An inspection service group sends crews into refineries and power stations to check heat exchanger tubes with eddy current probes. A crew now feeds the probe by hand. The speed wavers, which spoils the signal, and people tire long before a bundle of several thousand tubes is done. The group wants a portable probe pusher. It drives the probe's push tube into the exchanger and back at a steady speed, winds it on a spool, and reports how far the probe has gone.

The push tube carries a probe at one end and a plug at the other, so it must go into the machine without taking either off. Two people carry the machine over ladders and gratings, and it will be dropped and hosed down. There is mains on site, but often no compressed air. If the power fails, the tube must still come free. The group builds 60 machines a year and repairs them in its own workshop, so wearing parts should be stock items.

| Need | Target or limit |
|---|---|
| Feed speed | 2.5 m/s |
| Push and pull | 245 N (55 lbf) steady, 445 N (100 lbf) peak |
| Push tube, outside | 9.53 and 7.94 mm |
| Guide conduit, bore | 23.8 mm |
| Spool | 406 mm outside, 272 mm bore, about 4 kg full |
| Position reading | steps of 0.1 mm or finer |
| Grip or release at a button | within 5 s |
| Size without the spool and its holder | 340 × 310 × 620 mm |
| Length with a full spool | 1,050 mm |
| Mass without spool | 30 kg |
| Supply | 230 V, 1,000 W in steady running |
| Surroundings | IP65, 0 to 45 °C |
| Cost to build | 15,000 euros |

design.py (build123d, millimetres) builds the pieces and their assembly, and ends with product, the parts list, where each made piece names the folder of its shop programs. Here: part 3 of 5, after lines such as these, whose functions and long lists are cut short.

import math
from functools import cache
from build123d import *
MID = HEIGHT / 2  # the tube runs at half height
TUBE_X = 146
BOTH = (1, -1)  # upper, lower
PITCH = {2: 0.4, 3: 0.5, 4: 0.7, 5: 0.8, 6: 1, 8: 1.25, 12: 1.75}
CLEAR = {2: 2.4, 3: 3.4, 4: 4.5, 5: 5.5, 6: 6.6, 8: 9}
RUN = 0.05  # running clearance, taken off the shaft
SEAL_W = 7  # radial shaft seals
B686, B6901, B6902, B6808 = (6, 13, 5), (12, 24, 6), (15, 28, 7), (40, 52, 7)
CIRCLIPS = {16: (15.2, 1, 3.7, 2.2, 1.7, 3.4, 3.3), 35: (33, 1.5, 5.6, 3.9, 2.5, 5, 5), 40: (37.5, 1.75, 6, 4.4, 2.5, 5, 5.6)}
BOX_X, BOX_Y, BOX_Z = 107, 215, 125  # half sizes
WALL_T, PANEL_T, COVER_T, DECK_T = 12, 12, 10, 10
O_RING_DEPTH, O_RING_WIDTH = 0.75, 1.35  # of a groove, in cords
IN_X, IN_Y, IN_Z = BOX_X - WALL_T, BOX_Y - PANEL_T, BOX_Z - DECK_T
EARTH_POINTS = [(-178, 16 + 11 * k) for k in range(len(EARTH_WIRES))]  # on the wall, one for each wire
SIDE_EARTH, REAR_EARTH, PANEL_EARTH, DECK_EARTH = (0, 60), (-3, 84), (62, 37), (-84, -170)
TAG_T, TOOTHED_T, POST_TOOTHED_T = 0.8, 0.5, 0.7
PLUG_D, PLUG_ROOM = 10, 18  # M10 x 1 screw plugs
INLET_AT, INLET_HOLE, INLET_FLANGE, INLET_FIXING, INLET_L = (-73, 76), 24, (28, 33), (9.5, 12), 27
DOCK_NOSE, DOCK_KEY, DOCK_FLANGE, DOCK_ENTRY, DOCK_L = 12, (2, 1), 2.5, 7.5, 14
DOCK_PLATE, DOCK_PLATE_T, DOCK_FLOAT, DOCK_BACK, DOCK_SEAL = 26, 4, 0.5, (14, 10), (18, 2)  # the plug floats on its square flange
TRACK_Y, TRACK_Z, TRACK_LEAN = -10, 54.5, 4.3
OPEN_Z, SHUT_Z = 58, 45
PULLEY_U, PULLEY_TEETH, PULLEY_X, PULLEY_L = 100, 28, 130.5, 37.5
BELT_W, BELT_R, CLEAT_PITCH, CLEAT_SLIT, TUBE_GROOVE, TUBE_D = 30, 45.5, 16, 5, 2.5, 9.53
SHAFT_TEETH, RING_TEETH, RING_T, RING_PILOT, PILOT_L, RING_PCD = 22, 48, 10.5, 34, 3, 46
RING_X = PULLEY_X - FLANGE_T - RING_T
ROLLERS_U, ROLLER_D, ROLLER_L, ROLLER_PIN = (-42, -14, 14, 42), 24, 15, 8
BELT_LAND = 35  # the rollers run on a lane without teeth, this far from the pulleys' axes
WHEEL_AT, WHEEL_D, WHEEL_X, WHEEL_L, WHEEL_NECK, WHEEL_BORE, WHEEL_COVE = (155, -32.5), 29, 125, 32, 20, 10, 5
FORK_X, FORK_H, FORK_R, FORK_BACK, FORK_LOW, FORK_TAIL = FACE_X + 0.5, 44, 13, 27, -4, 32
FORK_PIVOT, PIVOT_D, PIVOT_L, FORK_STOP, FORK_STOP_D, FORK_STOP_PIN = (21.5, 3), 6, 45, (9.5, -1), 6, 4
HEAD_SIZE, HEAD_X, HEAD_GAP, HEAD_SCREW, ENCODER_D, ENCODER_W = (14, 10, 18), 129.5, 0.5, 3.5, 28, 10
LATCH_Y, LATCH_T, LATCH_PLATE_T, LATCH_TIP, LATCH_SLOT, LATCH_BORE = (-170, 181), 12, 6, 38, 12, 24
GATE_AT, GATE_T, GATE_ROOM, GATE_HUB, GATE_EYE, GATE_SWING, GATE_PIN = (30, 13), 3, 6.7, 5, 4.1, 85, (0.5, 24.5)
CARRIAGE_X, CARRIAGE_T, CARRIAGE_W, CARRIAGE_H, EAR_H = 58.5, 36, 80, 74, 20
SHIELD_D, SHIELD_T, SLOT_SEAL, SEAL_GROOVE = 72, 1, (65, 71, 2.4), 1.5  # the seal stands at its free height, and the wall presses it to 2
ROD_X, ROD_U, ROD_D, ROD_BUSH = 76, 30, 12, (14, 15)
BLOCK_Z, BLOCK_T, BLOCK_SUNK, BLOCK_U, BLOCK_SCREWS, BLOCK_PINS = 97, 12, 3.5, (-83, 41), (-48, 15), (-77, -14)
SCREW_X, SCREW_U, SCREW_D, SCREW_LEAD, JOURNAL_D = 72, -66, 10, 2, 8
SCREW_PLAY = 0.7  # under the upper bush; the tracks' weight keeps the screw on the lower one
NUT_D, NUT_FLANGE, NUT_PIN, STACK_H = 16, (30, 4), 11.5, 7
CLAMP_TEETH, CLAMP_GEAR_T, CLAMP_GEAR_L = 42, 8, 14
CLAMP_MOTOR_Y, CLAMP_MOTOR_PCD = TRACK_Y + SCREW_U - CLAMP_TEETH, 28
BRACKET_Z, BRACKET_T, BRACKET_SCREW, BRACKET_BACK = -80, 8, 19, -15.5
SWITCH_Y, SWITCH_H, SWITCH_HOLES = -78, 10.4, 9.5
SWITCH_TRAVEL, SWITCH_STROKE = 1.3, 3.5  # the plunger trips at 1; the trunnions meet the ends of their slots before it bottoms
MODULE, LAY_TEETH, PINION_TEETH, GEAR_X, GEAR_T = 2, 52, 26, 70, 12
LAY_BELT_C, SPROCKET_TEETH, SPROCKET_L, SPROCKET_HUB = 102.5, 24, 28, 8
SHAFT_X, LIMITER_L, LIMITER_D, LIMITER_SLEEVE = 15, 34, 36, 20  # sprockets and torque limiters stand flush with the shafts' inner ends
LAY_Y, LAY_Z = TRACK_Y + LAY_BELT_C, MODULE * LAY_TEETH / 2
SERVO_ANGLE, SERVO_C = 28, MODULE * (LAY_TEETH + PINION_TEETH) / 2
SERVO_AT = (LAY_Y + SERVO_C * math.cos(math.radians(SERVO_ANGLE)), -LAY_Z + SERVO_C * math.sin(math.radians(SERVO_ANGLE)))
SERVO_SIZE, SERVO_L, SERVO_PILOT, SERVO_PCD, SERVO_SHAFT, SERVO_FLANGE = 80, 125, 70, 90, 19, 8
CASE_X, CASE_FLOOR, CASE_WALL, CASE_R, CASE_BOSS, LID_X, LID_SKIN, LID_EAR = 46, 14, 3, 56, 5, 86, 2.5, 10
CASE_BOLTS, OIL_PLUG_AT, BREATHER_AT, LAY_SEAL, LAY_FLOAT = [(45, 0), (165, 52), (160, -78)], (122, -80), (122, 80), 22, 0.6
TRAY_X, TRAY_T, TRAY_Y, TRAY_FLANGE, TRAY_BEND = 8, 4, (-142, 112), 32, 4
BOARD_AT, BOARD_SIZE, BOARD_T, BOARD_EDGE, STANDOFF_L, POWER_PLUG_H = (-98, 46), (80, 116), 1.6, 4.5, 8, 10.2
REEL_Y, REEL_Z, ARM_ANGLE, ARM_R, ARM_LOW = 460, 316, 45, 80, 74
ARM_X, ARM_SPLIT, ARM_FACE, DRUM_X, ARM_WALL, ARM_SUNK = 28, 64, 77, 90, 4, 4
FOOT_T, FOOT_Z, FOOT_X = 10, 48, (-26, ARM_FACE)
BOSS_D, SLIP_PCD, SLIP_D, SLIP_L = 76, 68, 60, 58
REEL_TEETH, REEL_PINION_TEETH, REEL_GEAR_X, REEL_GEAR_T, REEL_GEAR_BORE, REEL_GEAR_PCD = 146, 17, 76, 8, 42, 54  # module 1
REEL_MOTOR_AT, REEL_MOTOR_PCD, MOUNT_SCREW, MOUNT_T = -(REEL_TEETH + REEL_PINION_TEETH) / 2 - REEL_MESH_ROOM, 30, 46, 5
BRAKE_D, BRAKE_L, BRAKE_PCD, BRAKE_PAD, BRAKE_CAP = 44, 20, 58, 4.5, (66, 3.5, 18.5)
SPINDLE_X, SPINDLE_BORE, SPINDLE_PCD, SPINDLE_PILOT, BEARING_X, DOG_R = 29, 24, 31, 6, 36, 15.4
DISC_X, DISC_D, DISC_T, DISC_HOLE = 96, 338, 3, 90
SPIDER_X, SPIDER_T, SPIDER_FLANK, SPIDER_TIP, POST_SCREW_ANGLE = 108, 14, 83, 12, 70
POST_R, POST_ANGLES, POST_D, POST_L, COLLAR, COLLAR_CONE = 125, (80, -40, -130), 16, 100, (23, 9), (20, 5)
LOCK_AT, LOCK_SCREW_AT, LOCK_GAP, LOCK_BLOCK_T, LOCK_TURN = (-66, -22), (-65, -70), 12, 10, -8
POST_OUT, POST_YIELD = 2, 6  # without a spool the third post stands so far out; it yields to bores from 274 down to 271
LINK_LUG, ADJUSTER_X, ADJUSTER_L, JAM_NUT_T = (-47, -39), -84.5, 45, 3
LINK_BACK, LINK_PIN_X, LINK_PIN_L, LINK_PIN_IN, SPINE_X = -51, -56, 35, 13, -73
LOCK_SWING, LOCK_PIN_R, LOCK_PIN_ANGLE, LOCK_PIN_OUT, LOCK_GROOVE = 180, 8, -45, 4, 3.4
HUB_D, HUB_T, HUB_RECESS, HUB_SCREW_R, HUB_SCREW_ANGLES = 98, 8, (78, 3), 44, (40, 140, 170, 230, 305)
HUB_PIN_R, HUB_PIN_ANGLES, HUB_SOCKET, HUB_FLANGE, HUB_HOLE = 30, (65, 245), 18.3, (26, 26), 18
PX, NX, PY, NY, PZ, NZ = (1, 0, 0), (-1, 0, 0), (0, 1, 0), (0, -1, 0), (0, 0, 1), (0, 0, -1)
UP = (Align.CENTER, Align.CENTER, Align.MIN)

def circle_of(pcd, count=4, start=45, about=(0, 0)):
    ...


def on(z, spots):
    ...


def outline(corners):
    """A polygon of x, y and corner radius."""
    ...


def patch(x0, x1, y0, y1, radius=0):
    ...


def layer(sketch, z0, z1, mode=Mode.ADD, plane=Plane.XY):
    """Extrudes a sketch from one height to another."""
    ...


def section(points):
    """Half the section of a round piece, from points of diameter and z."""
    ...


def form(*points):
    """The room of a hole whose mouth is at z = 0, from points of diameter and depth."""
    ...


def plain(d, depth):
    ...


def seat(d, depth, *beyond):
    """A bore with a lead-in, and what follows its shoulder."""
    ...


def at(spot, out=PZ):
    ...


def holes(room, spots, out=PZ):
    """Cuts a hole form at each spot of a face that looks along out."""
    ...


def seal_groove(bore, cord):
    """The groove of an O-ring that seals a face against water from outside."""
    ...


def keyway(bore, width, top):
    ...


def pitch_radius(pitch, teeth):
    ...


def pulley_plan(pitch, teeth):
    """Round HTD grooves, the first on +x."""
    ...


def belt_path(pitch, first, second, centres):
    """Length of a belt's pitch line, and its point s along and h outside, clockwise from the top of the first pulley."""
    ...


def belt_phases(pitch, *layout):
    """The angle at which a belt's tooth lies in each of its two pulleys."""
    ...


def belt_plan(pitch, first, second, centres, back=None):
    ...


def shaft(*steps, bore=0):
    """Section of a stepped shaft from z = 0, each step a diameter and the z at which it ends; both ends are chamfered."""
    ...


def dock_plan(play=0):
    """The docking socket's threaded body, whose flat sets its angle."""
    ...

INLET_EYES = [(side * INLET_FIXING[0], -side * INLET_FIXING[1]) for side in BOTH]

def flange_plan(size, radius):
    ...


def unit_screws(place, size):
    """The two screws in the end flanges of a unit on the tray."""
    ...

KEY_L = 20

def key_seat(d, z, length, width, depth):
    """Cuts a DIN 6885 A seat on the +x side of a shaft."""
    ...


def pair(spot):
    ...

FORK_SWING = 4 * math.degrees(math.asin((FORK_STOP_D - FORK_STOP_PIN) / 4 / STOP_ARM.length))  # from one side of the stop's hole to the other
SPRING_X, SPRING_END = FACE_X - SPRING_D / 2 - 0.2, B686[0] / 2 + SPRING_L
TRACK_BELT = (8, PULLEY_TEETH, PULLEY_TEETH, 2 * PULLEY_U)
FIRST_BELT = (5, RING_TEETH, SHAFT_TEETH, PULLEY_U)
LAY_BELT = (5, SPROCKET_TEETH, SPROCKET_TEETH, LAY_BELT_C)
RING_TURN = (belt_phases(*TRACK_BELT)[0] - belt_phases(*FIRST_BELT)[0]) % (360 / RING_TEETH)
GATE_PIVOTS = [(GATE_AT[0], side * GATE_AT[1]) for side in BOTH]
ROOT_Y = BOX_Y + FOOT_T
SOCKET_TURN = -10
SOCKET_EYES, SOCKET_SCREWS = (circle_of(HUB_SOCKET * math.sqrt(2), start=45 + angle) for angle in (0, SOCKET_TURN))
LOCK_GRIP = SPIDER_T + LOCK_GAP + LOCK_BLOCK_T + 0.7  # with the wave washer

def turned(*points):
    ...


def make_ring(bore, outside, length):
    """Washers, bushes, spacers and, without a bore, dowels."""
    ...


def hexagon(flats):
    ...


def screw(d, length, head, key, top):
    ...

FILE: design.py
def make_breather():
    with BuildPart() as breather:
        revolve(section([(0, -8), (PLUG_D, -8), (PLUG_D, 0), (12, 0), (12, 9), (10, 10), (0, 10)]), Axis.Z)
        layer(hexagon(14), 0, 5)
    return breather.part


def make_collar(bore):
    """z = 0 is its wide end."""
    (wide, length), (narrow, cone) = COLLAR, COLLAR_CONE
    return turned((bore, 0), (wide, 0), (wide, length - cone), (narrow, length), (bore, length))


def make_screw_plug():
    return screw(PLUG_D, 8, [(PLUG_D, 0), (14, 0), (14, 3)], 5, 3)


def race(size):
    return size[0] + 0.32 * (size[1] - size[0])


def make_inner_ring(size):
    return make_ring(size[0], race(size), size[2])


def make_outer_ring(size):
    return make_ring(race(size) + 0.2, size[1], size[2])


def make_key(width, length):
    """DIN 6885 A; z = 0 is its underside."""
    with BuildPart() as key:
        with BuildSketch():
            SlotOverall(length, width)
        extrude(amount=width)
    return key.part


def make_circlip(size):
    """DIN 471, seated in its groove; it thins toward its lugs."""
    groove, thick, lug, back, hole, wide, gap = CIRCLIPS[size]
    r, across_gap = groove / 2, (gap + wide) / 2
    with BuildSketch() as plan:
        with Locations((0, 0.2 * back)):
            Circle(r + 0.8 * back)
        add(patch(-gap / 2 - wide, gap / 2 + wide, -r - lug, -0.6 * r))
        Circle(r + lug, mode=Mode.INTERSECT)
        Circle(r, mode=Mode.SUBTRACT)
        add(patch(-gap / 2, gap / 2, -groove, 0), mode=Mode.SUBTRACT)
        with Locations(*pair((across_gap, -math.sqrt((r + lug - hole) ** 2 - across_gap**2)))):
            Circle(hole / 2, mode=Mode.SUBTRACT)
    with BuildPart() as clip:
        layer(plan.sketch, 0, thick)
    return clip.part


def make_o_ring(bore, cord):
    with BuildPart() as ring:
        Torus((bore + cord) / 2, cord / 2)
    return ring.part


def make_slot_seal():
    bore, outside, free = SLOT_SEAL
    lip, heel, root = 0.5, 1.8, outside - 2
    return turned((bore, 0), (outside, 0), (outside, heel), (bore, free), (bore, free - lip), (root, heel + 0.2 - lip), (root, lip), (bore, lip))


def make_lay_seal():
    """DIN 3760 A; z = 0 is the air side, and the bead behind the lip is its garter spring."""
    bore, case, hollow = B6901[0], LAY_SEAL - 2.8, 2
    return turned((LAY_SEAL, 0), (LAY_SEAL, SEAL_W), (case, SEAL_W), (case, hollow), (bore + 4, hollow), (bore + 4, 4), (bore + 5.6, 4.6), (bore + 4.2, 6.6), (bore + 3.2, 6.6), (bore, 5),
                  (bore + 3, hollow), (bore + 3, 0))


def make_shaft_seal(bore, outside):
    return turned((outside, 0), (outside, SEAL_W), (bore + 1, SEAL_W), (bore + 1, 4), (bore, 2), (bore + 1.5, 1), (bore + 3, 5), (outside - 3, 5), (outside - 3, 0))


def make_flanged_bush():
    return turned((JOURNAL_D, -2), (16, -2), (16, 0), (JOURNAL_D + 4, 0), (JOURNAL_D + 4, 10), (JOURNAL_D, 10))


def make_spring_stack():
    """Four disc springs DIN 2093 C 31.5 in series, 7.4 high when free."""
    inner, outer, thick, step = 16.3, 31.5, 0.8, (STACK_H - 0.05) / 4
    with BuildPart() as stack:
        for k in range(4):
            low, high = (inner, outer) if k % 2 == 0 else (outer, inner)
            z0, z1 = k * step, (k + 1) * step + 0.05
            revolve(section([(low, z0), (high, z1 - thick), (high, z1), (low, z0 + thick)]), Axis.Z)
    return stack.part


def make_belt(layout, width):
    with BuildPart() as belt:
        layer(belt_plan(*layout), -width / 2, width / 2)
    return belt.part


def make_track_belt():
    """624-8M with a grooved rubber back, slit into cleats; the rollers run between its two rows of teeth.

    It grips tubes of 9.53 and 7.94, and is fully clamped before the shut switch trips."""
    r = pitch_radius(*TRACK_BELT[:2])
    length, point = belt_path(*TRACK_BELT)
    with BuildSketch() as slits:
        for k in range(round(length / CLEAT_PITCH)):
            s = (k + 0.5) * CLEAT_PITCH
            add(outline([point(s + ds, h) for ds, h in ((-0.4, BELT_R - r - CLEAT_SLIT), (0.4, BELT_R - r - CLEAT_SLIT), (0.8, BELT_R - r + 1), (-0.8, BELT_R - r + 1))]))
    with BuildSketch() as path:
        with Locations((PULLEY_U, 0)):
            SlotCenterToCenter(2 * PULLEY_U, 2 * (BELT_R - TUBE_GROOVE + TUBE_D / 2))
    with BuildSketch() as lane:
        with Locations((PULLEY_U, 0)):
            SlotCenterToCenter(2 * PULLEY_U, 2 * BELT_LAND)
    with BuildSketch(Plane.YZ.offset(PULLEY_U)) as tube:
        with Locations((BELT_R - TUBE_GROOVE + TUBE_D / 2, 0)):
            Circle(TUBE_D / 2)
    with BuildPart() as belt:
        layer(belt_plan(*TRACK_BELT, back=BELT_R - r), -BELT_W / 2, BELT_W / 2)
        sweep(tube.sketch, path.sketch.wire(), mode=Mode.SUBTRACT)
        layer(slits.sketch, -BELT_W / 2, BELT_W / 2, Mode.SUBTRACT)
        layer(lane.sketch, -ROLLER_L / 2, ROLLER_L / 2, Mode.SUBTRACT)
    return belt.part


SPROCKET_FACE = SPROCKET_L - SPROCKET_HUB
SPROCKET_SCREW_Z, LIMITER_SCREW_Z = SPROCKET_L - SPROCKET_HUB / 2, LIMITER_L - SPROCKET_HUB / 2


def flanged_teeth():
    layer(pulley_plan(5, SPROCKET_TEETH), 1.5, SPROCKET_FACE - 1.5)
    for z in (0, SPROCKET_FACE - 1.5):
        revolve(section([(0, z), (44, z), (44, z + 1.5), (0, z + 1.5)]), Axis.Z)


def keyed_bore(length, hub, screw_z):
    holes(plain(B6901[0], length), [(0, 0, length)])
    layer(keyway(B6901[0], 4, 1.8), 0, length, Mode.SUBTRACT)
    holes(plain(4, hub / 2 - 4), [(0, hub / 2, screw_z)], PY)


def make_sprocket():
    with BuildPart() as sprocket:
        flanged_teeth()
        Cylinder(14, SPROCKET_L, align=UP)
        keyed_bore(SPROCKET_L, 28, SPROCKET_SCREW_Z)
    return sprocket.part


def make_limiter_hub():
    """Sprung balls in its collar drive the pulley, and let go before the first belt's 250 N: 4.3 N m at most are 246 N."""
    with BuildPart() as hub:
        revolve(shaft((LIMITER_SLEEVE, SPROCKET_FACE), (LIMITER_D, SPROCKET_L - 4), (LIMITER_D - 5, SPROCKET_L - 2), (LIMITER_D - 8, LIMITER_L)), Axis.Z)
        keyed_bore(LIMITER_L, LIMITER_D - 8, LIMITER_SCREW_Z)
    return hub.part


def make_limiter_pulley():
    with BuildPart() as pulley:
        flanged_teeth()
        holes(plain(LIMITER_SLEEVE, SPROCKET_FACE), [(0, 0, SPROCKET_FACE)])
    return pulley.part


def rotor_room(d, depth):
    return form((d + 0.1, 0), (d + 0.1, depth - 4.1), (d + 4.1, depth - 4.1), (d + 4.1, depth + 0.1), (0, depth + 0.1))


def rotor(d, inside, outside):
    return turned((0, -inside), (d + 4, -inside), (d + 4, 4 - inside), (d, 4 - inside), (d, outside - 0.5), (d - 1, outside), (0, outside))


SERVO_KEY = (SERVO_SHAFT, 21, KEY_L, 6, 3.5)
SERVO_PLUGS = (-60, -108)  # power, encoder

def make_servo_case():
    half = SERVO_SIZE / 2
    with BuildSketch() as body:
        add(patch(-half, half, -half, half, 4))
        with Locations(*circle_of(SERVO_PCD + 10)):
            Circle(11, mode=Mode.SUBTRACT)
    with BuildPart() as case:
        layer(patch(-half, half, -half, half, 4), -SERVO_FLANGE, 0)
        layer(body.sketch, 28 - SERVO_L, -SERVO_FLANGE)
        revolve(section([(0, -SERVO_L), (70, -SERVO_L), (76, 3 - SERVO_L), (76, -SERVO_FLANGE), (SERVO_PILOT - RUN, -SERVO_FLANGE), (SERVO_PILOT - RUN, 3), (0, 3)]), Axis.Z)
        for z in SERVO_PLUGS:
            layer(patch(-9, 9, half - 6, half + 12), z - 9, z + 9)
        holes(plain(CLEAR[5], SERVO_FLANGE), on(0, circle_of(SERVO_PCD)))
        holes(rotor_room(SERVO_SHAFT, 23), [(0, 0, 3)])
    return case.part


def make_servo_shaft():
    with BuildPart() as part:
        add(rotor(SERVO_SHAFT, 20, 35))
        key_seat(*SERVO_KEY)
    return part.part


FLAT_MOTOR_D, FLAT_MOTOR_L, REEL_FLAT = 68, 31, 2.5


def make_reel_motor_shaft():
    with BuildPart() as part:
        add(rotor(6, 12, 21))
        layer(patch(REEL_FLAT, 6, -6, 6), 6, 21, Mode.SUBTRACT)
    return part.part


def make_reel_motor():
    d, length, boss = FLAT_MOTOR_D, FLAT_MOTOR_L, 16 - RUN
    with BuildPart() as case:
        revolve(section([(0, -length), (d - 2, -length), (d, 1 - length), (d, 0), (boss, 0), (boss, 2), (0, 2)]), Axis.Z)
        layer(patch(-d / 2 - 5, 4 - d / 2, -8, 8), -20, -12)  # socket
        revolve(section([(0, -length - BRAKE_L), (BRAKE_D, -length - BRAKE_L), (BRAKE_D, -length), (0, -length)]), Axis.Z)
        holes(plain(4, 7), on(0, circle_of(REEL_MOTOR_PCD)))
        holes(rotor_room(6, 14), [(0, 0, 2)])
    return case.part


MOTOR_D, MOTOR_CAN, GEARBOX_D, GEARBOX_L, MOTOR_FLAT = 35.8, 57, 36, 39.5, 3  # the clamp's gear motor
MOTOR_TAGS = [(side * MOTOR_D * 0.33, 0, -GEARBOX_L - MOTOR_CAN - 2.5) for side in BOTH]


def make_clamp_gearbox():
    with BuildPart() as box:
        with Locations((0, 0, -GEARBOX_L / 2)):
            Cylinder(GEARBOX_D / 2, GEARBOX_L)
        chamfer(box.edges(), 0.4)
        with BuildSketch(Plane.XY.offset(-8), Plane.XY.offset(2 - GEARBOX_L)):
            Circle(GEARBOX_D / 2)
            Circle(GEARBOX_D / 2 - 0.4, mode=Mode.SUBTRACT)
        extrude(amount=0.5, mode=Mode.SUBTRACT)
        Cylinder(11, 2.5, align=UP)
        with PolarLocations(CLAMP_MOTOR_PCD / 2, 4, 45):
            Cylinder(1.5, 14, mode=Mode.SUBTRACT)
        Cylinder(JOURNAL_D / 2 + 0.1, 14, mode=Mode.SUBTRACT)
    return box.part


def make_clamp_motor():
    end = -GEARBOX_L - MOTOR_CAN
    with BuildPart() as motor:
        with Locations((0, 0, end + MOTOR_CAN / 2)):
            Cylinder(MOTOR_D / 2, MOTOR_CAN)
        fillet(motor.edges().group_by(Axis.Z)[0], MOTOR_D * 0.03)
        with Locations((0, 0, end + MOTOR_CAN * 0.45)):
            Cylinder(MOTOR_D / 2 + 0.08, MOTOR_CAN * 0.6)
        with Locations((0, 0, end - 1)):
            Cylinder(MOTOR_D * 0.16, 2)
        with Locations(*MOTOR_TAGS):
            Box(0.5, MOTOR_D * 0.09, 7)
    return motor.part


def make_clamp_motor_shaft():
    with BuildPart() as part:
        with Locations((0, 0, -7)):
            Cylinder(JOURNAL_D / 2, 27, align=UP)
        chamfer(part.edges().group_by(Axis.Z)[-1], 0.4)
        layer(patch(MOTOR_FLAT, JOURNAL_D, -JOURNAL_D, JOURNAL_D), 5, 20, Mode.SUBTRACT)
    return part.part


GEAR_Z = 2 - BLOCK_Z  # the clamp gears lie on the lower bush's flange


def make_lead_screw():
    end, journal = BLOCK_Z + BLOCK_T, JOURNAL_D - RUN
    with BuildPart() as lead:
        revolve(Pos(0, 0, -end) * shaft((journal, end + GEAR_Z + CLAMP_GEAR_L), (SCREW_D, end - GEAR_Z - SCREW_PLAY), (journal, 2 * end)), Axis.Z)
        layer(patch(-JOURNAL_D, -MOTOR_FLAT, -JOURNAL_D, JOURNAL_D), GEAR_Z + CLAMP_GEAR_T, GEAR_Z + CLAMP_GEAR_L, Mode.SUBTRACT)
        layer(hexagon(4), end - 6, end, Mode.SUBTRACT)  # for the key that opens the clamp by hand
    return lead.part


def make_lead_nut():
    (flange, thick), clip = NUT_FLANGE, EAR_H + STACK_H
    with BuildPart() as nut:
        revolve(Pos(0, 0, -thick) * shaft((flange, thick), (NUT_D - RUN, thick + clip), (15.2, thick + clip + 1.1), (NUT_D - RUN, thick + clip + 3), bore=SCREW_D + 0.1), Axis.Z)
        holes(plain(3.1, thick), [(NUT_PIN, 0, 0)])
    return nut.part


def make_limit_switch():
    with BuildPart() as switch:
        layer(patch(-10, 10, -8, 2.5), 0, 6.4)
        layer(patch(-4.1, -0.9, -8, SWITCH_STROKE - 6), 1.4, 5.1, Mode.SUBTRACT)
        for x in (-8, 8):
            layer(patch(x - 1.4, x + 1.4, 2.5, 6), 2.9, 3.5)
        holes(plain(CLEAR[2], 6.4), on(6.4, pair((SWITCH_HOLES / 2, 0))))
    return switch.part


def make_switch_plunger():
    with BuildPart() as plunger:
        layer(patch(-4, -1, -SWITCH_H - SWITCH_TRAVEL, -6, 0.5), 1.5, 5)
    return plunger.part


def make_roller_core():
    end = ROLLER_L
    return turned((ROLLER_PIN, 0), (18, 0), (18, 1), (12, 1), (12, end - 1), (18, end - 1), (18, end), (ROLLER_PIN, end))


def make_roller_tyre():
    end = ROLLER_L
    return turned((18.2, 0.5), (ROLLER_D, 0.5), (ROLLER_D, end - 0.5), (18.2, end - 0.5), (18.2, end - 1.1), (12.1, end - 1.1), (12.1, 1.1), (18.2, 1.1))


def make_read_head():
    width, thick, length = HEAD_SIZE
    with BuildPart() as head:
        layer(patch(-width / 2, width / 2, -thick / 2, thick / 2, 1), 0, length)
        holes(plain(CLEAR[3], length), on(length, pair((HEAD_SCREW, 0))))
    return head.part


def make_unit(size):
    """A cased unit with two end flanges and a row of plug-in terminals on its face."""
    length, width, height = size
    with BuildPart() as unit:
        layer(patch(-length / 2 - 10, length / 2 + 10, -width / 2, width / 2, 2), -2, 0)
        layer(patch(-length / 2, length / 2, -width / 2, width / 2, 2), -height, -2)
        layer(patch(4 - length / 2, length / 2 - 4, -6, 6), -height - 8, -height)
        holes(plain(CLEAR[4], 2), on(0, unit_screws((0, 0), size)))
    return unit.part


def make_standoff():
    with BuildPart() as standoff:
        layer(hexagon(5.5), 0, STANDOFF_L)
        Cylinder(1.5, 5, align=(Align.CENTER, Align.CENTER, Align.MAX))
        holes(plain(3, 6), [(0, 0, STANDOFF_L)])
    return standoff.part


def make_socket(d, flats, barrel, length, inside=18):
    """A round panel socket: threaded body, hexagon flange, coupling barrel."""
    with BuildPart() as socket:
        revolve(section([(0, -inside), (d, -inside), (d, 0), (barrel, 0), (barrel, length), (barrel - 4, length), (barrel - 4, length - 1), (0, length - 1)]), Axis.Z)
        layer(hexagon(flats), 0, min(4, length - 1))
    return socket.part


CAP_Z, CAP_GRIP = 8, 7


def make_socket_cap(barrel, d, length):
    """Without the rivet that holds its chain."""
    return turned((barrel, 0), (d - 1, 0), (d, 0.5), (d, length - 1), (d - 2, length), (0, length), (0, CAP_GRIP), (barrel, CAP_GRIP))


def make_cap_rivet():
    return turned((0, 0), (4, 0), (4, 1.5), (8, 1.5), (8, 2.5), (5, 4), (0, 4))


CHAIN_EYE = 7  # beyond the socket's barrel


def make_chain_ring(barrel):
    """Holds the other end of the cap's chain; z = 0 is the cap's rim."""
    eye = (-barrel / 2 - CHAIN_EYE, 0)
    with BuildSketch() as plan:
        Circle(barrel / 2 + 1.5)
        add(patch(eye[0] - 3.5, 0, -3.5, 3.5, 3.4))
        Circle(barrel / 2 + 0.1, mode=Mode.SUBTRACT)
        with Locations(eye):
            Circle(1.5, mode=Mode.SUBTRACT)
    with BuildPart() as ring:
        layer(plan.sketch, -TAG_T, 0)
    return ring.part


def make_stop_button():
    return turned((0, -42), (21, -42), (21, -16), (22, -16), (22, 0), (27, 0), (27, 4), (22, 5), (22, 9), (30, 9), (31, 10), (31, 15), (28, 17.5), (16, 19), (0, 19.4))


def make_button_body():
    return turned((0, -36), (21, -36), (21, -14), (22, -14), (22, 0), (29, 0), (29, 3), (27, 4.5), (24, 4.5), (24, 2), (0, 2))


def make_button_cap():
    return turned((0, 2), (24, 2), (24, 4.8), (23, 5.3), (0, 5.6))


def make_lamp():
    return turned((0, -22), (10, -22), (10, 0), (13, 0), (13, 2), (10, 3), (8, 3), (7, 4.5), (4, 5.5), (0, 5.8))


def make_earth_post():
    with BuildSketch() as flutes:
        with PolarLocations(6.7, 10):
            Circle(1.3)
    with BuildPart() as post:
        revolve(section([(0, -16), (6, -16), (6, 0), (13, 0), (13, 1), (9, 1), (9, 6), (12, 6), (12, 16), (11, 17), (0, 17)]), Axis.Z)
        layer(hexagon(11), 1, 4)
        layer(flutes.sketch, 6, 15, Mode.SUBTRACT)
    return post.part


def make_inlet():
    with BuildPart() as inlet:
        layer(flange_plan(INLET_FLANGE, 4), 0, 3)
        Cylinder(INLET_HOLE / 2 - 0.2, INLET_L, align=(Align.CENTER, Align.CENTER, Align.MAX))
        holes(plain(20, 18), [(0, 0, 3)])
        holes(plain(CLEAR[3], 3), on(3, INLET_EYES))
    return inlet.part


def make_inlet_cap():
    return turned((0, -3), (20, -3), (20, 3), (24, 3), (24, 6), (22, 7), (0, 7))


def make_mains_switch():
    return turned((0, -36), (21, -36), (21, -14), (22, -14), (22, 0), (29, 0), (29, 3), (22, 5), (18, 12), (0, 13))


def make_dock_socket():
    (width, high), mouth = DOCK_KEY, DOCK_ENTRY + 0.5
    with BuildPart() as socket:
        layer(dock_plan(), -DOCK_L, 0)
        layer(hexagon(19), 0, DOCK_FLANGE)
        holes(seat(DOCK_NOSE, mouth), [(0, 0, DOCK_FLANGE)])
        layer(keyway(DOCK_NOSE, width + 0.2, high + 0.05), DOCK_FLANGE - mouth, DOCK_FLANGE, Mode.SUBTRACT)
    return socket.part


def make_dock_plug():
    """Floats between foot and arm, and seals the arm's root with an O-ring; z = 0 is the arm's face.

    After the foot's pins have found their holes, its nose and then its key line it up with the socket, before the contacts meet.
    """
    d, end, (back, length), (width, high) = DOCK_NOSE - 0.1, FOOT_T - DOCK_FLANGE + DOCK_ENTRY, DOCK_BACK, DOCK_KEY
    key = [(0, DOCK_PLATE_T), (d / 2 + high, DOCK_PLATE_T), (d / 2 + high, end - 3), (d / 2 - 0.5, end - 1), (0, end - 1)]
    with BuildPart() as dock:
        layer(flange_plan([DOCK_PLATE] * 2, 4), 0.1, DOCK_PLATE_T)
        revolve(section([(0, -length), (back, -length), (back, 1), (d, 1), (d, end - 1), (d - 1.5, end), (0, end)]), Axis.Z)
        layer(outline(key), -width / 2, width / 2, plane=Plane.XZ)
        layer(seal_groove(*DOCK_SEAL), 0, O_RING_DEPTH * DOCK_SEAL[1], Mode.SUBTRACT)
    return dock.part


def make_gland():
    with BuildPart() as gland:
        revolve(section([(4.2, -WALL_T - 2), (12, -WALL_T - 2), (12, 0), (14, 0), (14, 9), (9, 12), (4.2, 12)]), Axis.Z)
        layer(hexagon(15), 0, 4)
        holes(plain(4.2, 12), [(0, 0, 12)])
    return gland.part


def make_star_knob():
    with BuildSketch() as star:
        Circle(16)
        with PolarLocations(18, 7):
            Circle(5, mode=Mode.SUBTRACT)
    with BuildPart() as knob:
        revolve(section([(0, -20), (8, -20), (8, 0), (15, 0), (15, 12), (0, 12)]), Axis.Z)
        layer(star.sketch, 12, 22)
    return knob.part


SLIP_FLANGE, SLIP_STUB = 4, 26


def make_slip_ring_body():
    """z = 0 is the arm's back; the instrument's socket is at its end."""
    with BuildPart() as body:
        revolve(section([(0, -SLIP_L - 17), (19, -SLIP_L - 17), (19, -SLIP_L - 3), (30, -SLIP_L - 3), (30, -SLIP_L), (SLIP_D - 6, -SLIP_L), (SLIP_D - 2, 2 - SLIP_L),
                         (SLIP_D - 2, -SLIP_FLANGE), (BOSS_D, -SLIP_FLANGE), (BOSS_D, 0), (0, 0)]), Axis.Z)
        holes(plain(CLEAR[4], SLIP_FLANGE), on(0, circle_of(SLIP_PCD)))
        holes(rotor_room(SPINDLE_BORE - 0.1, 20), [(0, 0, 0)])
    return body.part


def make_slip_ring_rotor():
    """A dog on its collar enters the spindle's end."""
    with BuildPart() as part:
        add(rotor(SPINDLE_BORE - 0.1, 20, SLIP_STUB))
        revolve(section([(0, 0.1), (36, 0.1), (36, SPINDLE_X - ARM_X), (0, SPINDLE_X - ARM_X)]), Axis.Z)
        with Locations((DOG_R, 0, 0.5)):
            Cylinder(1.45, 5, align=UP)
    return part.part


def make_hub_socket():
    with BuildPart() as socket:
        layer(flange_plan(HUB_FLANGE, 3), 0, 2.5)
        revolve(section([(0, -10), (17, -10), (17, 0), (19, 0), (19, 11), (15, 11), (15, 16), (12, 16), (12, 14), (0, 14)]), Axis.Z)
        holes(plain(CLEAR[3], 2.5), on(2.5, SOCKET_EYES))
        holes(plain(2, 5), on(14, circle_of(6)))
    return socket.part


# ---------------------------------------------------------------- places
def beside(x, y=0, z=0):
    """The frame of a piece that lies beside the wall; z is the height above the middle."""
    return Plane(origin=(x, y, MID + z), x_dir=PY, z_dir=PX).location


def across(y, out=NY, x=0):
    return Plane(origin=(x, y, MID), x_dir=PX, z_dir=out).location


def turn(angle):
    return Rot(0, 0, angle)


def lift(z):
    return Pos(0, 0, z)


def spots(frames, points, out=PZ):
    """Places on each of the frames, at each of the points."""
    return [frame * at(point, out) for frame in (frames if isinstance(frames, list) else [frames]) for point in points]


def key_at(d, z, length, width, depth):
    return Plane(origin=(d / 2 - depth, 0, z), x_dir=PZ, z_dir=PX).location


def in_groove(seal):
    """From a groove's mouth to the middle of its O-ring."""
    return lift(O_RING_DEPTH * seal[1] / 2)


def meshed(phase, teeth, other, toward):
    """The angle of a wheel that meshes with one at that phase, and lies toward that angle from it."""
    return toward + 180 - 180 / other - (phase - toward) * teeth / other


def in_step(phase, teeth, other_phase, other):
    """Turns a shaft on by whole teeth of one wheel until its other wheel fits too."""
    pitch = 360 / other
    return min((phase + 360 * k / teeth for k in range(teeth)), key=lambda angle: abs((angle - other_phase + pitch / 2) % pitch - pitch / 2))


FLIP = Rot(180, 0, 0)
HALVES = [Pos(0, 0, MID), Pos(0, 0, MID) * FLIP]  # top, floor
CORNERS = [half * turn(angle) * lift(BOX_Z) for half in HALVES for angle in (0, 180)]
INSIDE, OUTSIDE, FAR_SIDE = beside(IN_X), beside(BOX_X), beside(-BOX_X)
PANEL, REAR, FOOT, TRAY = across(-BOX_Y), across(BOX_Y), across(ROOT_Y), beside(TRAY_X)
INLET = across(BOX_Y, PY) * Pos(INLET_AT[0], -INLET_AT[1])
BOARD = beside(TRAY_X - STANDOFF_L, *BOARD_AT) * Rot(0, 180, 0)

TRACKS = [beside(0, TRACK_Y, side * TRACK_Z) * turn(-TRACK_LEAN) for side in BOTH]
TURNED = [track * turn(angle) for track, angle in zip(TRACKS, (0, 180))]  # for pieces that are alike at both ends


def in_tracks(points, x, out=PZ):
    return [track * at((u, side * w, x), out) for track, side in zip(TRACKS, BOTH) for u, w in points]


PULLEYS = [track * Pos(u, 0, 0) * turn(angle) for track in TRACKS for u, angle in zip((-PULLEY_U, PULLEY_U), belt_phases(*TRACK_BELT))]
RINGS = [pulley * turn(-RING_TURN) * lift(RING_X) for pulley in PULLEYS[::2]]
FORKS = [TRACKS[0] * Pos(*WHEEL_AT, FORK_X), TRACKS[1] * Pos(WHEEL_AT[0], -WHEEL_AT[1], FORK_X + FORK_H) * FLIP]
WHEEL_SPRINGS = [track * at((WHEEL_AT[0], side * (WHEEL_AT[1] + SPRING_END), SPRING_X), (0, -side, 0)) for track, side in zip(TRACKS, BOTH)]
LAY_SLOPES = [math.degrees(math.atan2(side * (LAY_Z - TRACK_Z), LAY_BELT_C)) for side in BOTH]
SHAFT_TURNS = [in_step(belt_phases(*FIRST_BELT)[1] - TRACK_LEAN, SHAFT_TEETH, belt_phases(*LAY_BELT)[0] + slope, SPROCKET_TEETH) for slope in LAY_SLOPES]
LOWER_LAY_TURN = belt_phases(*LAY_BELT)[1] + LAY_SLOPES[1]
LAY_TURNS = [in_step(meshed(LOWER_LAY_TURN, LAY_TEETH, LAY_TEETH, 90), LAY_TEETH, belt_phases(*LAY_BELT)[1] + LAY_SLOPES[0], SPROCKET_TEETH), LOWER_LAY_TURN]
SHAFTS = [beside(0, TRACK_Y, side * TRACK_Z) * turn(angle) for side, angle in zip(BOTH, SHAFT_TURNS)]
LAYS = [beside(0, LAY_Y, side * LAY_Z) * turn(angle) for side, angle in zip(BOTH, LAY_TURNS)]
CASE, LID = beside(CASE_X), beside(LID_X)
SERVO = beside(CASE_X, *SERVO_AT)
SERVO_ROTOR = SERVO * turn(meshed(LOWER_LAY_TURN, LAY_TEETH, PINION_TEETH, SERVO_ANGLE))
PINION = SERVO_ROTOR * lift(GEAR_X - 0.5 - CASE_X)

CARRIAGES = [beside(CARRIAGE_X, TRACK_Y, side * TRACK_Z) for side in BOTH]
BLOCKS = [Pos(0, TRACK_Y, MID + side * (BLOCK_Z + BLOCK_T / 2)) for side in BOTH]
SCREW = Pos(SCREW_X, TRACK_Y + SCREW_U, MID)
NUTS = [Plane(origin=(SCREW_X, TRACK_Y + SCREW_U, MID + side * (TRACK_Z - EAR_H / 2)), x_dir=PY, z_dir=(0, 0, side)).location for side in BOTH]
BRACKET = Pos(SCREW_X, CLAMP_MOTOR_Y, MID + BRACKET_Z)
CLAMP_MOTOR = BRACKET * lift(BRACKET_T) * FLIP
CLAMP_TURN = in_step(meshed(180, CLAMP_TEETH, CLAMP_TEETH, -90), CLAMP_TEETH, 180, 1)
CLAMP_GEARS = [SCREW * lift(GEAR_Z) * turn(180), BRACKET * lift(GEAR_Z - BRACKET_Z) * turn(CLAMP_TURN)]

LATCHES = [across(y, out, TUBE_X) for y, out in zip(LATCH_Y, (NY, PY))]
LATCH_FACE = LATCH_T + LATCH_PLATE_T
GATE_LOW = LATCH_T - GATE_ROOM
GATES = [latch * place for latch in LATCHES for place in (Pos(*GATE_PIVOTS[0], LATCH_T - GATE_T), Pos(*GATE_PIVOTS[1], GATE_LOW + GATE_T) * FLIP)]

REEL = beside(0, REEL_Y, REEL_Z - MID)
ARM = REEL * turn(ARM_ANGLE)
REEL_MOTOR = ARM * Pos(REEL_MOTOR_AT, 0, ARM_SPLIT)
REEL_ROTOR = REEL_MOTOR * turn(in_step(meshed(0, REEL_TEETH, REEL_PINION_TEETH, 180), REEL_PINION_TEETH, 180, 1))
REEL_PINION = REEL_ROTOR * lift(REEL_GEAR_X - 0.5 - ARM_SPLIT)
POST_X, SPIDER_FACE = DISC_X + DISC_T, SPIDER_X + SPIDER_T
HUB_FLOOR = SPIDER_FACE + HUB_T - HUB_RECESS[1]
LOCK = REEL * Pos(*LOCK_AT, SPIDER_X) * turn(LOCK_TURN)
ADJUSTER = REEL * at((ADJUSTER_X, 0, SPIDER_FACE + LOCK_GAP / 2), PY)
HUB_FACE = REEL * lift(HUB_FLOOR) * turn(SOCKET_TURN)
WALL_EARTHS = [INSIDE * Pos(spot) * FLIP * turn(90) for spot in EARTH_POINTS]
EARTHS = {"side cover": FAR_SIDE * Pos(*SIDE_EARTH, COVER_T), "rear cover": REAR * Pos(*REAR_EARTH, COVER_T), "panel": across(-IN_Y) * Pos(PANEL_EARTH) * FLIP,
          "deck": Pos(*DECK_EARTH, MID + IN_Z) * FLIP, "floor": Pos(*DECK_EARTH, MID - IN_Z) * turn(180)}
TAGS = [*WALL_EARTHS, *EARTHS.values()]
CAPS = {"Coil": (20, 22, 16), "Gun": (28, 31, 20)}  # barrel, cap diameter, cap length

PLACES = {}


def copies(name, piece, *places):
    """The piece at each place; the places are kept by name, for the order of assembly."""
    PLACES[name] = [place for item in places for place in (item if isinstance(item, list) else [item])]
    return [place * piece for place in PLACES[name]]


def then(frames, *moves):
    return [frame * move for frame in frames for move in moves]


# ---------------------------------------------------------------- words for the product
ALU, STAINLESS, GEAR_STEEL, ACETAL, EPDM, FOAM, PLASTIC = "aluminium 6061-T6", "stainless steel 303", "steel C45", "acetal (POM)", "rubber EPDM", "foam", "plastic"
SLATE, ORANGE, GLOSS, ANODISED, GREY_ANODISED = "#3f4250 paint", "#f79a16 paint", "#15161a paint", "#1d1e24 anodised", "#70737c anodised"
PLAIN, BRIGHT, STEEL, BLACKENED, RUBBER, BLACK, GREY, SMOKED = "aluminium", "stainless steel", "steel", "blackened steel", "black rubber", "black plastic", "grey plastic", "clear #4a4a58"


def made(folder, material, finish, **more):
    return {"folder": folder, "material": material, "finish": finish, **more}


def standard(name, finish=None):
    return {"bought": name, **({"finish": finish} if finish else {})}


def bought(name, material, finish, grams, **more):
    return {"bought": name, "material": material, "finish": finish, "grams": grams, **more}


def thread(male, d, pitch, z0, z1, spot=(0, 0)):
    return {"male": male, "d": d, "pitch": pitch, "from": [*spot, z1], "to": [*spot, z0]}


def tapped_face(d, pcd):
    return [thread(False, d, PITCH[d], -7, 0, spot) for spot in circle_of(pcd)]


def hub_thread(z):
    return [{"male": False, "d": 4, "pitch": PITCH[4], "from": [0, 6, z], "to": [0, 14, z]}]


def share(k, count, *names):
    """The k-th of so many equal shares of each piece's copies."""
    return [f"{name}-{n + 1}" for name in names for n in range(len(PLACES[name]) * k // count, len(PLACES[name]) * (k + 1) // count)]


def every(*names):
    return share(0, 1, *names)


def place_of(copy):
    name, _, number = copy.rpartition("-")
    return PLACES[name][int(number) - 1]


def where(copy, spot=(0, 0, 0)):
    return [round(v, 3) for v in (place_of(copy) * Pos(spot)).position]


def way(copy, direction=PZ):
    place = place_of(copy)
    return [round(v, 5) for v in (place * Pos(direction)).position - place.position]


def put(names, out, travel=80):
    return [{"put": names, "from": list(out), "travel": travel}]


def fit(names, direction=PZ, travel=60):
    """Each copy comes along its own axis; those that come the same way share a step."""
    ways = {}
    for name in names:
        ways.setdefault(tuple(way(name, direction)), []).append(name)
    return [step for out, batch in ways.items() for step in put(batch, out, travel)]


def group(name, *steps):
    first, *rest = [step for batch in steps for step in batch]
    return [{"group": name, "steps": [{"put": first["put"]}, *rest]}]


def wound(names):
    """An endless belt is looped on slack: its pulleys are still loose, or slid together."""
    return [{"put": names, "in_place": "wound"}]


def rings(name, *numbers):
    return [f"{name} {ring}-{n}" for n in numbers for ring in ("inner", "outer")]


def hinge(name, parent, copy, axis=PX, body=None, spot=(0, 0, 0), **more):
    return {"name": name, "type": "hinge", "on": parent, "moves": body or name, "at": where(copy, spot), "axis": list(axis), **more}


def joined(kind, names, *others):
    """Each copy with its counterpart among the others, which may be fewer."""
    return [[name, batch[k * len(batch) // len(names)], kind] for batch in others for k, name in enumerate(names)]


SIDES = list(enumerate(("upper", "lower")))
PLATES, RIMS = ["Upper track plate-1", "Lower track plate-1"], ["Upper rim-1", "Lower rim-1"]
LIMITS = ("open limit", "shut limit")
GATE_NAMES = {"front upper gate": "Thumb gate-1", "front lower gate": "Gate-1", "rear lower gate": "Gate-2", "rear upper gate": "Gate-3"}


def bodies():
    found = {
        "frame": ["Track wall-1"],
        "servo rotor": every("Servo shaft", "Servo pinion", "Servo key", "Pinion set screw"),
        "clamp screw": ["Lead screw-1", "Clamp gear-1", "Clamp gear screw-1"],
        "clamp rotor": ["Clamp motor shaft-1", "Clamp gear-2", "Clamp gear screw-2"],
        "reel rotor": every("Reel motor shaft", "Reel pinion", "Reel pinion screw"),
        "reel": every("Spindle", "Reel gear", "Reel gear screw", "Reel bearing inner", "Spindle clip", "Spindle shim", "Slip ring rotor", "Pilot seal", "Spider", "Spider screw", "Disc",
                      "Disc washer", "Disc screw", "Stay screw", "Stay spacer", "Stay nut", "Guide sleeve", "Lock block", "Lock block screw", "Lock spring", "Hub cap", "Hub screw",
                      "Hub seal", "Hub pin", "Hub pin screw", "Socket gasket", "Hub socket", "Socket screw", "Post collar")
        + every("Spool post")[:2] + every("Post set screw")[:2] + share(0, 2, "Post cap", "Cap screw"),
        "spool lock": every("Lock shaft", "Lock cam", "Lock pin", "Cam screw", "Lock washer", "Lock screw", "Lock finger", "Finger screw"),
        "cam link": every("Cam link", "Link pin", "Grip spring"),
        "third post": every("Post arm", "Adjusting bolt", "Jam nut", "Slide collar") + share(2, 3, "Spool post", "Post set screw") + share(1, 2, "Post cap", "Cap screw"),
        **{name: [f"Switch plunger-{k + 1}"] for k, name in enumerate(LIMITS)},
        **{name: [copy, f"Gate pin-{k + 1}"] for k, (name, copy) in enumerate(GATE_NAMES.items())},
    }
    for k, side in SIDES:
        keyed = ("Sprocket key", "Sprocket screw")
        pulley = ("Pulley", "Belt flange", "Pulley bearing outer")
        found |= {
            f"{side} lay shaft": share(k, 2, "Lay shaft", "Lay gear", "Gear key", "Gear set screw", "Lay bearing inner", "Sprocket") + share(k + 2, 4, *keyed),
            f"{side} carriage": share(k, 2, "Carriage", "Rock bush", "Rock seal", "Rod bush", "Slot seal", "Lead nut", "Nut pin", "Spring stack", "Nut clip"),
            f"{side} track": [PLATES[k], RIMS[k], *share(
                k, 2, "Stop pin", "Trunnion", "Trunnion screw", "Trunnion clip", "Slot shield", "Head bearing outer", "Tail bearing outer", "Shaft seal", "Pulley axle",
                "Pulley bearing inner", "Axle washer", "Axle screw", "Axle nut", "First belt", "Track belt", "Shoe", "Shoe pin", "Shoe screw", "Roller core", "Roller pin",
                "Fork shim", "Fork screw", "Fork pin", "Wheel spring", "Rim insert", "Window", "Blister", "Cover bar", "Window screw",
                "Bar screw", "Cover key", "Key screw", "Cover knob")],
            f"{side} track shaft": share(k, 2, "Track shaft", "Head bearing inner", "Tail bearing inner", "Shaft shim", "Limiter hub", "Limiter pulley") + share(k, 4, *keyed),
            f"{side} front pulley": share(2 * k, 4, *pulley) + share(k, 2, "Drive ring", "Ring screw"),
            f"{side} rear pulley": share(2 * k + 1, 4, *pulley) + share(k, 2, "Flange screw"),
            f"{side} fork": share(k, 2, "Wheel fork", "Wheel pin", "Wheel pin screw", "Wheel bearing inner", "Wheel spacer", "Wheel shim") + every("Read head", "Head screw") * k,
            f"{side} wheel": share(k, 2, "Measuring wheel", "Wheel bearing outer") + every("Encoder ring") * k,
            **{f"{side} roller {n + 1}": [copy] for n, copy in enumerate(share(k, 2, "Roller tyre"))},
        }
    return found


def joins():
    return [
        *joined("overmould", every("Bumper"), every("Handle core")),
        *joined("glue", every("Blister"), every("Window")),  # solvent cement
        # These joints are screwed, and only bedded in liquid gasket
        *joined("glue", every("Deck", "Floor"), ["Track wall-1"], ["Front panel-1"]), ["Front panel-1", "Track wall-1", "glue"], ["Arm cover-1", "Arm case-1", "glue"],
        ["Heat sink-1", "Deck-1", "glue"], ["Floor sink-1", "Floor-1", "glue"],  # heat-conducting silicone
        *joined("glue", every("Foot nut"), every("Rear cover")),  # retaining compound; the head takes the pull
        *joined("glue", every("Encoder ring"), ["Measuring wheel-2"]),
        *joined("press", every("Foot pin"), every("Rear cover")),
        *joined("press", every("Lay bearing inner"), every("Lay shaft")),
        *joined("press", every("Lay seal"), every("Gear case")),
        *joined("press", every("Case pin"), every("Gear case")),
        *joined("press", every("Rock bush"), every("Carriage")),
        *joined("press", every("Rod bush"), every("Carriage")),
        *joined("press", every("Nut pin"), every("Carriage")),
        *joined("press", every("Block pin"), every("Rod block")),
        *joined("press", every("Screw bush"), every("Rod block")),
        *joined("press", every("Stop pin"), PLATES),
        *joined("press", every("Shoe pin"), PLATES),
        *joined("press", every("Roller pin"), every("Shoe")),
        *joined("press", every("Fork pin"), PLATES),
        *[join for name in ("Head bearing", "Tail bearing") for join in
          joined("press", every(f"{name} inner"), every("Track shaft")) + joined("press", every(f"{name} outer"), every("Trunnion"))],
        *joined("press", every("Shaft seal"), every("Trunnion")),
        *joined("press", every("Pulley bearing outer"), every("Pulley")),
        *joined("press", every("Wheel bearing outer"), every("Measuring wheel")),
        *joined("press", every("Rim insert"), RIMS),  # knurled, and melted in
        *joined("press", every("Gate pin"), list(GATE_NAMES.values())),
        *joined("press", every("Lock pin"), every("Lock cam")),
        *joined("press", every("Link pin"), every("Cam link")),
        *joined("press", every("Reel bearing inner"), every("Spindle")),
        *joined("press", every("Reel bearing outer"), every("Arm case")),
        *joined("press", every("Reel seal"), every("Arm cover")),
        *joined("press", every("Post collar", "Slide collar"), every("Spool post")),  # pushed on, and held by the caps
    ]


def joints():
    found = [
        hinge("servo rotor", "frame", "Servo pinion-1"),
        hinge("clamp screw", "frame", "Lead screw-1", PZ),
        hinge("clamp rotor", "frame", "Clamp motor shaft-1", PZ),
        hinge("reel", "frame", "Reel gear-1"),
        hinge("reel rotor", "frame", "Reel pinion-1"),
        hinge("spool lock", "reel", "Lock shaft-1", spot=(0, 0, LOCK_GRIP / 2), range=[0, LOCK_SWING], holds_by=["Lock spring-1", "Lock shaft-1"]),
        hinge("cam link", "spool lock", "Lock cam-1", spot=(0, 0, LOCK_GAP / 2)),
        {"name": "third post", "type": "slide", "on": "cam link", "moves": "third post", "at": where("Link pin-1", (0, 0, LINK_PIN_L / 2)), "axis": list(PZ), "range": [0, POST_YIELD]},
        *[hinge(name, "frame", copy, way(copy, NZ), range=[0, GATE_SWING], holds_by=[f"Gate spring-{k + 1}", copy]) for k, (name, copy) in enumerate(GATE_NAMES.items())],
        *[{"name": name, "type": "slide", "on": "frame", "moves": name, "at": where(f"Switch plunger-{k + 1}", (-2.5, -7, 3.2)), "axis": [0, 0, BOTH[k]], "range": [0, SWITCH_STROKE]}
          for k, name in enumerate(LIMITS)],
    ]
    for k, side in SIDES:
        track = f"{side} track"
        found += [
            hinge(f"{side} lay shaft", "frame", f"Lay gear-{k + 1}"),
            {"name": CLAMPS[k], "type": "slide", "on": "frame", "moves": f"{side} carriage", "at": where(f"Carriage-{k + 1}", (0, 0, ROD_X - CARRIAGE_X)),
             "axis": [0, 0, -BOTH[k]], "range": [TRACK_Z - OPEN_Z, TRACK_Z - SHUT_Z], "after": YIELDED},
            hinge(f"{side} rock", f"{side} carriage", f"Carriage-{k + 1}", body=track, range=[0, 2 * TRACK_LEAN], after={**YIELDED, "clamp": TRACK_Z - OPEN_Z},
                  holds_by="load"),  # open, it rests on its stop; the clamped tube sets its angle
            hinge(f"{side} track shaft", track, f"Head bearing inner-{k + 1}"),
            hinge(FEEDS[k], track, f"Pulley-{2 * k + 1}", body=f"{side} front pulley"),
            hinge(f"{side} rear pulley", track, f"Pulley-{2 * k + 2}"),
            hinge(f"{side} fork", track, f"Fork screw-{k + 1}", (NX, PX)[k], spot=(0, 0, PIVOT_L / 2), range=[0, round(FORK_SWING, 1)]),
            hinge(f"{side} wheel", f"{side} fork", f"Measuring wheel-{k + 1}"),
            *[hinge(f"{side} roller {n + 1}", track, copy) for n, copy in enumerate(share(k, 2, "Roller tyre"))],
        ]
    return found


CLAMPS, FEEDS = ("clamp", "lower clamp"), ("feed", "lower feed")
YIELDED = {f"{side} fork": 6 for _, side in SIDES}  # without a tube between them, the wheels push each other back


def couples():
    def gears(follows, drive, ratio, *between):
        return {"follows": follows, "drive": drive, "ratio": ratio, "between": list(between)}

    def belt(follows, drive, name, *between):
        return {"follows": follows, "drive": drive, "between": list(between), "belt": name}

    return [
        belt("upper track shaft", "feed", "First belt-1", "Track shaft-1", "Drive ring-1"),
        belt("upper lay shaft", "upper track shaft", "Lay belt-1", "Sprocket-1", "Limiter pulley-1"),
        gears("lower lay shaft", "upper lay shaft", -1, "Lay gear-2", "Lay gear-1"),
        gears("servo rotor", "lower lay shaft", -LAY_TEETH / PINION_TEETH, "Servo pinion-1", "Lay gear-2"),
        belt("lower track shaft", "lower lay shaft", "Lay belt-2", "Limiter pulley-2", "Sprocket-2"),
        belt("lower feed", "lower track shaft", "First belt-2", "Drive ring-2", "Track shaft-2"),
        *[belt(f"{side} rear pulley", FEEDS[k], f"Track belt-{k + 1}", f"Pulley-{2 * k + 2}", f"Pulley-{2 * k + 1}") for k, side in SIDES],
        # The rollers are turned by friction, on the belt's smooth lane
        *[belt(f"{side} roller {n + 1}", FEEDS[k], f"Track belt-{k + 1}", copy, f"Pulley-{2 * k + 1}") for k, side in SIDES for n, copy in enumerate(share(k, 2, "Roller tyre"))],
        gears("clamp screw", "clamp", 360 / SCREW_LEAD, "Lead screw-1", "Lead nut-1") | {"unit": True},
        gears("lower clamp", "clamp screw", SCREW_LEAD / 360, "Lead nut-2", "Lead screw-1") | {"unit": True},
        gears("clamp rotor", "clamp screw", -1, "Clamp gear-2", "Clamp gear-1"),
        gears("reel rotor", "reel", -REEL_TEETH / REEL_PINION_TEETH, "Reel pinion-1", "Reel gear-1"),
    ]

def track_steps(k):
    """One track on its trunnion, without its cover."""
    def mine(*names):
        return share(k, 2, *names)

    steps = []
    for n in (2 * k + 1, 2 * k + 2):
        back = put(mine("First belt"), NX) + put(mine("Drive ring"), NX) + fit(mine("Ring screw")) if n % 2 else fit(mine("Flange screw"))
        steps += group(f"pulley {n}", put([f"Pulley-{n}"], PX), put(rings("Pulley bearing", 2 * n - 1), NX), put(rings("Pulley bearing", 2 * n), PX), put([f"Belt flange-{n}"], NX), back)
    steps += group(f"shoe {k}", put(mine("Shoe"), PX), put(mine("Roller core", "Roller tyre"), way(f"Shoe-{k + 1}", NY)), fit(mine("Roller pin")))
    steps += group(f"wheel {k}", put(mine("Measuring wheel"), PX), put(rings("Wheel bearing", 2 * k + 1), NX), put(mine("Wheel spacer"), PX),
                   put(rings("Wheel bearing", 2 * k + 2), PX), put(every("Encoder ring"), NX) * k)
    open_side = way(f"Wheel fork-{k + 1}", NX)
    steps += group(f"fork {k}", put(mine("Wheel fork"), PX), put([f"@wheel {k}"], open_side), put(mine("Wheel shim"), open_side), fit(mine("Wheel pin")),
                   fit(mine("Wheel pin screw")), (fit(every("Read head")) + fit(every("Head screw"))) * k)
    return steps + group(
        f"track {k}", put([PLATES[k]], PX), fit(mine("Stop pin", "Shoe pin", "Fork pin")), put(mine("Trunnion"), PX), fit(mine("Trunnion screw")), put(mine("Slot shield"), NX),
        put(rings("Head bearing", k + 1), PX), put(mine("Shaft seal"), PX), put(mine("Track shaft"), PX, 120), put(rings("Tail bearing", k + 1), NX),
        put(mine("Shaft shim"), NX), fit([f"Sprocket key-{k + 1}"]), put(mine("Pulley axle"), PX), put([f"@pulley {2 * k + 1}", f"@pulley {2 * k + 2}"], PX),
        put(mine("Axle nut"), NX), put(mine("Axle washer"), PX), fit(mine("Axle screw")), put([f"@shoe {k}"], PX), fit(mine("Shoe screw")), wound(mine("Track belt")),
        put(mine("Fork shim", "Wheel spring"), PX), put([f"@fork {k}"], PX), fit(mine("Fork screw")))


def clamp_steps():
    steps = []
    for k, _ in SIDES:
        near, far = share(k, 2, "Rock bush")
        steps += group(f"carriage {k}", put([f"Carriage-{k + 1}"], PX), put([near], NX), put([f"Rock seal-{k + 1}"], PX), put([far], PX), fit(share(k, 2, "Rod bush")),
                       fit([f"Nut pin-{k + 1}"], NZ), put([f"Slot seal-{k + 1}"], PX))
        steps += group(f"block {k}", put([f"Rod block-{k + 1}"], PZ), fit([f"Screw bush-{k + 1}"], NZ), fit(share(k, 2, "Block pin")))
    return steps + group(
        "clamp", put(every("Lead screw", "Lead nut"), PZ), put(["@carriage 0"], PZ, 110), put(["@carriage 1"], NZ, 110), fit(every("Spring stack")), fit(every("Nut clip")),
        put(["Clamp gear-1"], NZ), fit(["Clamp gear screw-1"]), put(every("Guide rod"), PZ, 230), put(["@block 0"], PZ), put(["@block 1"], NZ), fit(every("Rod screw")),
    ) + group(
        "clamp motor", put(every("Motor bracket"), PZ), put(every("Clamp gearbox", "Clamp motor", "Clamp motor shaft"), PZ), fit(every("Clamp motor screw")), put(["Clamp gear-2"], NZ),
        fit(["Clamp gear screw-2"]),
    ) + [*put(["@clamp"], NX), *fit(every("Block screw")), {"put": ["@clamp motor"], "path": [[0, -6, 0], [-80, 0, 0]]}, *fit(every("Bracket screw"))]


def gearing_steps():
    steps = []
    for k, _ in SIDES:
        steps += group(f"lay {k}", put([f"Lay shaft-{k + 1}"], PX), fit([f"Gear key-{k + 1}"]), put([f"Lay gear-{k + 1}"], NX), fit([f"Gear set screw-{k + 1}"]),
                       put(rings("Lay bearing", 2 * k + 1), NX), put(rings("Lay bearing", 2 * k + 2), PX))
    steps += group("lid", put(every("Gear lid"), PX), put(every("Lay spring"), NX))
    steps += group("gearbox", put(every("Gear case"), PX), fit(every("Case pin")), put(["@lay 0"], PX, 100), put(["@lay 1"], PX, 100), put(["@lid"], PX), fit(every("Lid screw")),
                   put(every("Lay seal"), NX), fit(["Sprocket key-3", "Sprocket key-4"], travel=12))
    steps += [*put(["@gearbox"], NX, 100), *fit(every("Case washer")), *fit(every("Case bolt"))]
    for k, _ in SIDES:  # a lay belt goes onto its shafts together with its sprocket and its torque limiter, while the gear case is slid forward
        steps += group(f"belt {k}", put(share(k, 2, "Sprocket", "Limiter hub", "Limiter pulley"), NX), wound([f"Lay belt-{k + 1}"])) + put([f"@belt {k}"], NX)
    return [*steps, *fit(every("Sprocket screw"), travel=12),
            *group("servo", put(every("Servo case", "Servo shaft"), PX), fit(every("Servo key")), put(every("Servo pinion"), PX), fit(every("Pinion set screw"))),
            *put(["@servo"], NX), *fit(every("Servo screw")), *fit(["Screw plug-1", "Breather-1"])]


def latch_steps():
    steps = []
    bayonet = [{"put": every("Conduit adapter"), "turn": {"at": where("Conduit adapter-1"), "axis": list(NY), "angle": 90}, "from": list(NY), "travel": 30}]
    for k, extras in enumerate((bayonet + fit(every("Keeper washer")) + fit(every("Keeper screw")), fit(every("Entry guide")) + fit(every("Guide screw")))):
        out, (a, b) = way(f"Latch body-{k + 1}"), (2 * k + 1, 2 * k + 2)
        first, second = list(GATE_NAMES.values())[2 * k:2 * k + 2]
        steps += group(f"latch {k}", put([f"Latch body-{k + 1}"], out), put([f"Gate spacer-{a}", second], out), put([f"Gate spring-{a}", f"Gate spring-{b}"], out),
                       put([first, f"Gate spacer-{b}"], out), put([f"Latch plate-{k + 1}"], out), fit(share(k, 2, "Gate screw", "Latch screw")),
                       put(share(k, 2, "Gate pin"), out), extras) + put([f"@latch {k}"], PX)
    return steps + fit(every("Latch seal")) + fit(every("Latch bolt"))


def earth_number(piece):
    """The tags on the wall are counted first."""
    return len(WALL_EARTHS) + list(EARTHS).index(piece) + 1


def earthed(*pieces):
    """Each screw takes one tag, under a toothed washer: on these pieces, or else on the wall."""
    numbers = [earth_number(piece) for piece in pieces] or range(1, len(WALL_EARTHS) + 1)
    screws = [f"Tag screw-{n - len(WALL_EARTHS)}" if pieces else f"Earth screw-{n}" for n in numbers]
    return fit([f"Earth tag-{n}" for n in numbers]) + fit([f"Earth washer-{n}" for n in numbers]) + fit(screws)


def box_steps():
    steps = group(
        "panel", put(every("Front panel"), NY), fit(every("Coil socket", "Gun socket", "Stop legend", "Clamp button", "Clamp button cap", "Power lamp", "Earth post")),
        fit(every("Stop button", "Post washer")), fit(every("Coil nut", "Gun nut", "Button nut", "Lamp nut", "Post nut")), earthed("panel"),
        fit(every("Coil cap", "Coil cap rivet", "Coil chain ring", "Gun cap", "Gun cap rivet", "Gun chain ring")),
    ) + group(
        "rear", put(every("Rear cover"), PY), fit(every("Inlet gasket", "Stop port", "Ethernet port", "Dock socket", "Foot pin", "Foot nut", "Mains switch", "Fuse holder")),
        fit(every("Mains inlet", "Inlet cap")), fit(every("Inlet screw", "Port nut", "Ethernet nut", "Switch nut", "Stop bridge", "Port cap")), earthed("rear cover"),
    ) + group(
        "side", put(every("Side cover"), NX), fit(["Vent-1"]), fit(["Vent nut-1"]), earthed("side cover"),
    )
    for k, (deck, sink) in enumerate((("Deck", "Heat sink"), ("Floor", "Floor sink"))):
        steps += group(deck.lower(), fit(every(deck)), fit(every(sink)), fit(share(k, 2, "Sink screw")), earthed(deck.lower()))
    steps += group(
        "core", put(every("Tray"), NX), put(["@deck"], PZ), put(["@floor"], NZ), fit(every("Tray screw")),
        put(every("Servo drive", "Power supply", "Reel driver", "Brake resistor", "Reel resistor"), NX), fit(every("Unit screw", "Standoff")), fit(every("Control board")),
        fit(every("Board screw")),
    )
    for k in range(len(CORNERS)):
        steps += group(f"bumper {k}", put([f"Handle core-{k + 1}"], PZ), [{"put": [f"Bumper-{k + 1}"], "in_place": "poured"}])  # pressed and cured round the core
    return [*steps, *put(["@core"], NX, 230), *fit(every("Deck screw") + ["Screw plug-2"]), *put(["@panel"], NY), *fit(every("Panel screw")),
            *put(every("Rear gasket"), PY), *put(["@rear"], PY), *fit(every("Rear screw")), *put(every("Side gasket"), NX), *put(["@side"], NX), *fit(every("Side screw")),
            *put(["@bumper 0", "@bumper 1"], PZ), *put(["@bumper 2", "@bumper 3"], NZ), *fit(every("Bumper screw"))]


def cover_steps():
    steps = []
    for k, _ in SIDES:
        steps += group(f"cover {k}", put([RIMS[k]], PX), fit(share(k, 2, "Rim insert")), fit([f"Cover key-{k + 1}"], NZ, 10), fit(share(k, 2, "Key screw")),
                       put([f"Window-{k + 1}"], PX), put([f"Cover bar-{k + 1}"], NX), fit(share(k, 2, "Window screw", "Bar screw", "Blister"))) + put([f"@cover {k}"], PX)
    return steps + fit(every("Cover knob"))


def post_steps(posts, fastening, collars, k):
    return fit(posts, travel=110), fastening, put(collars[::2], NX), put(collars[1::2], PX), fit(share(k, 2, "Post cap")), fit(share(k, 2, "Cap screw"))
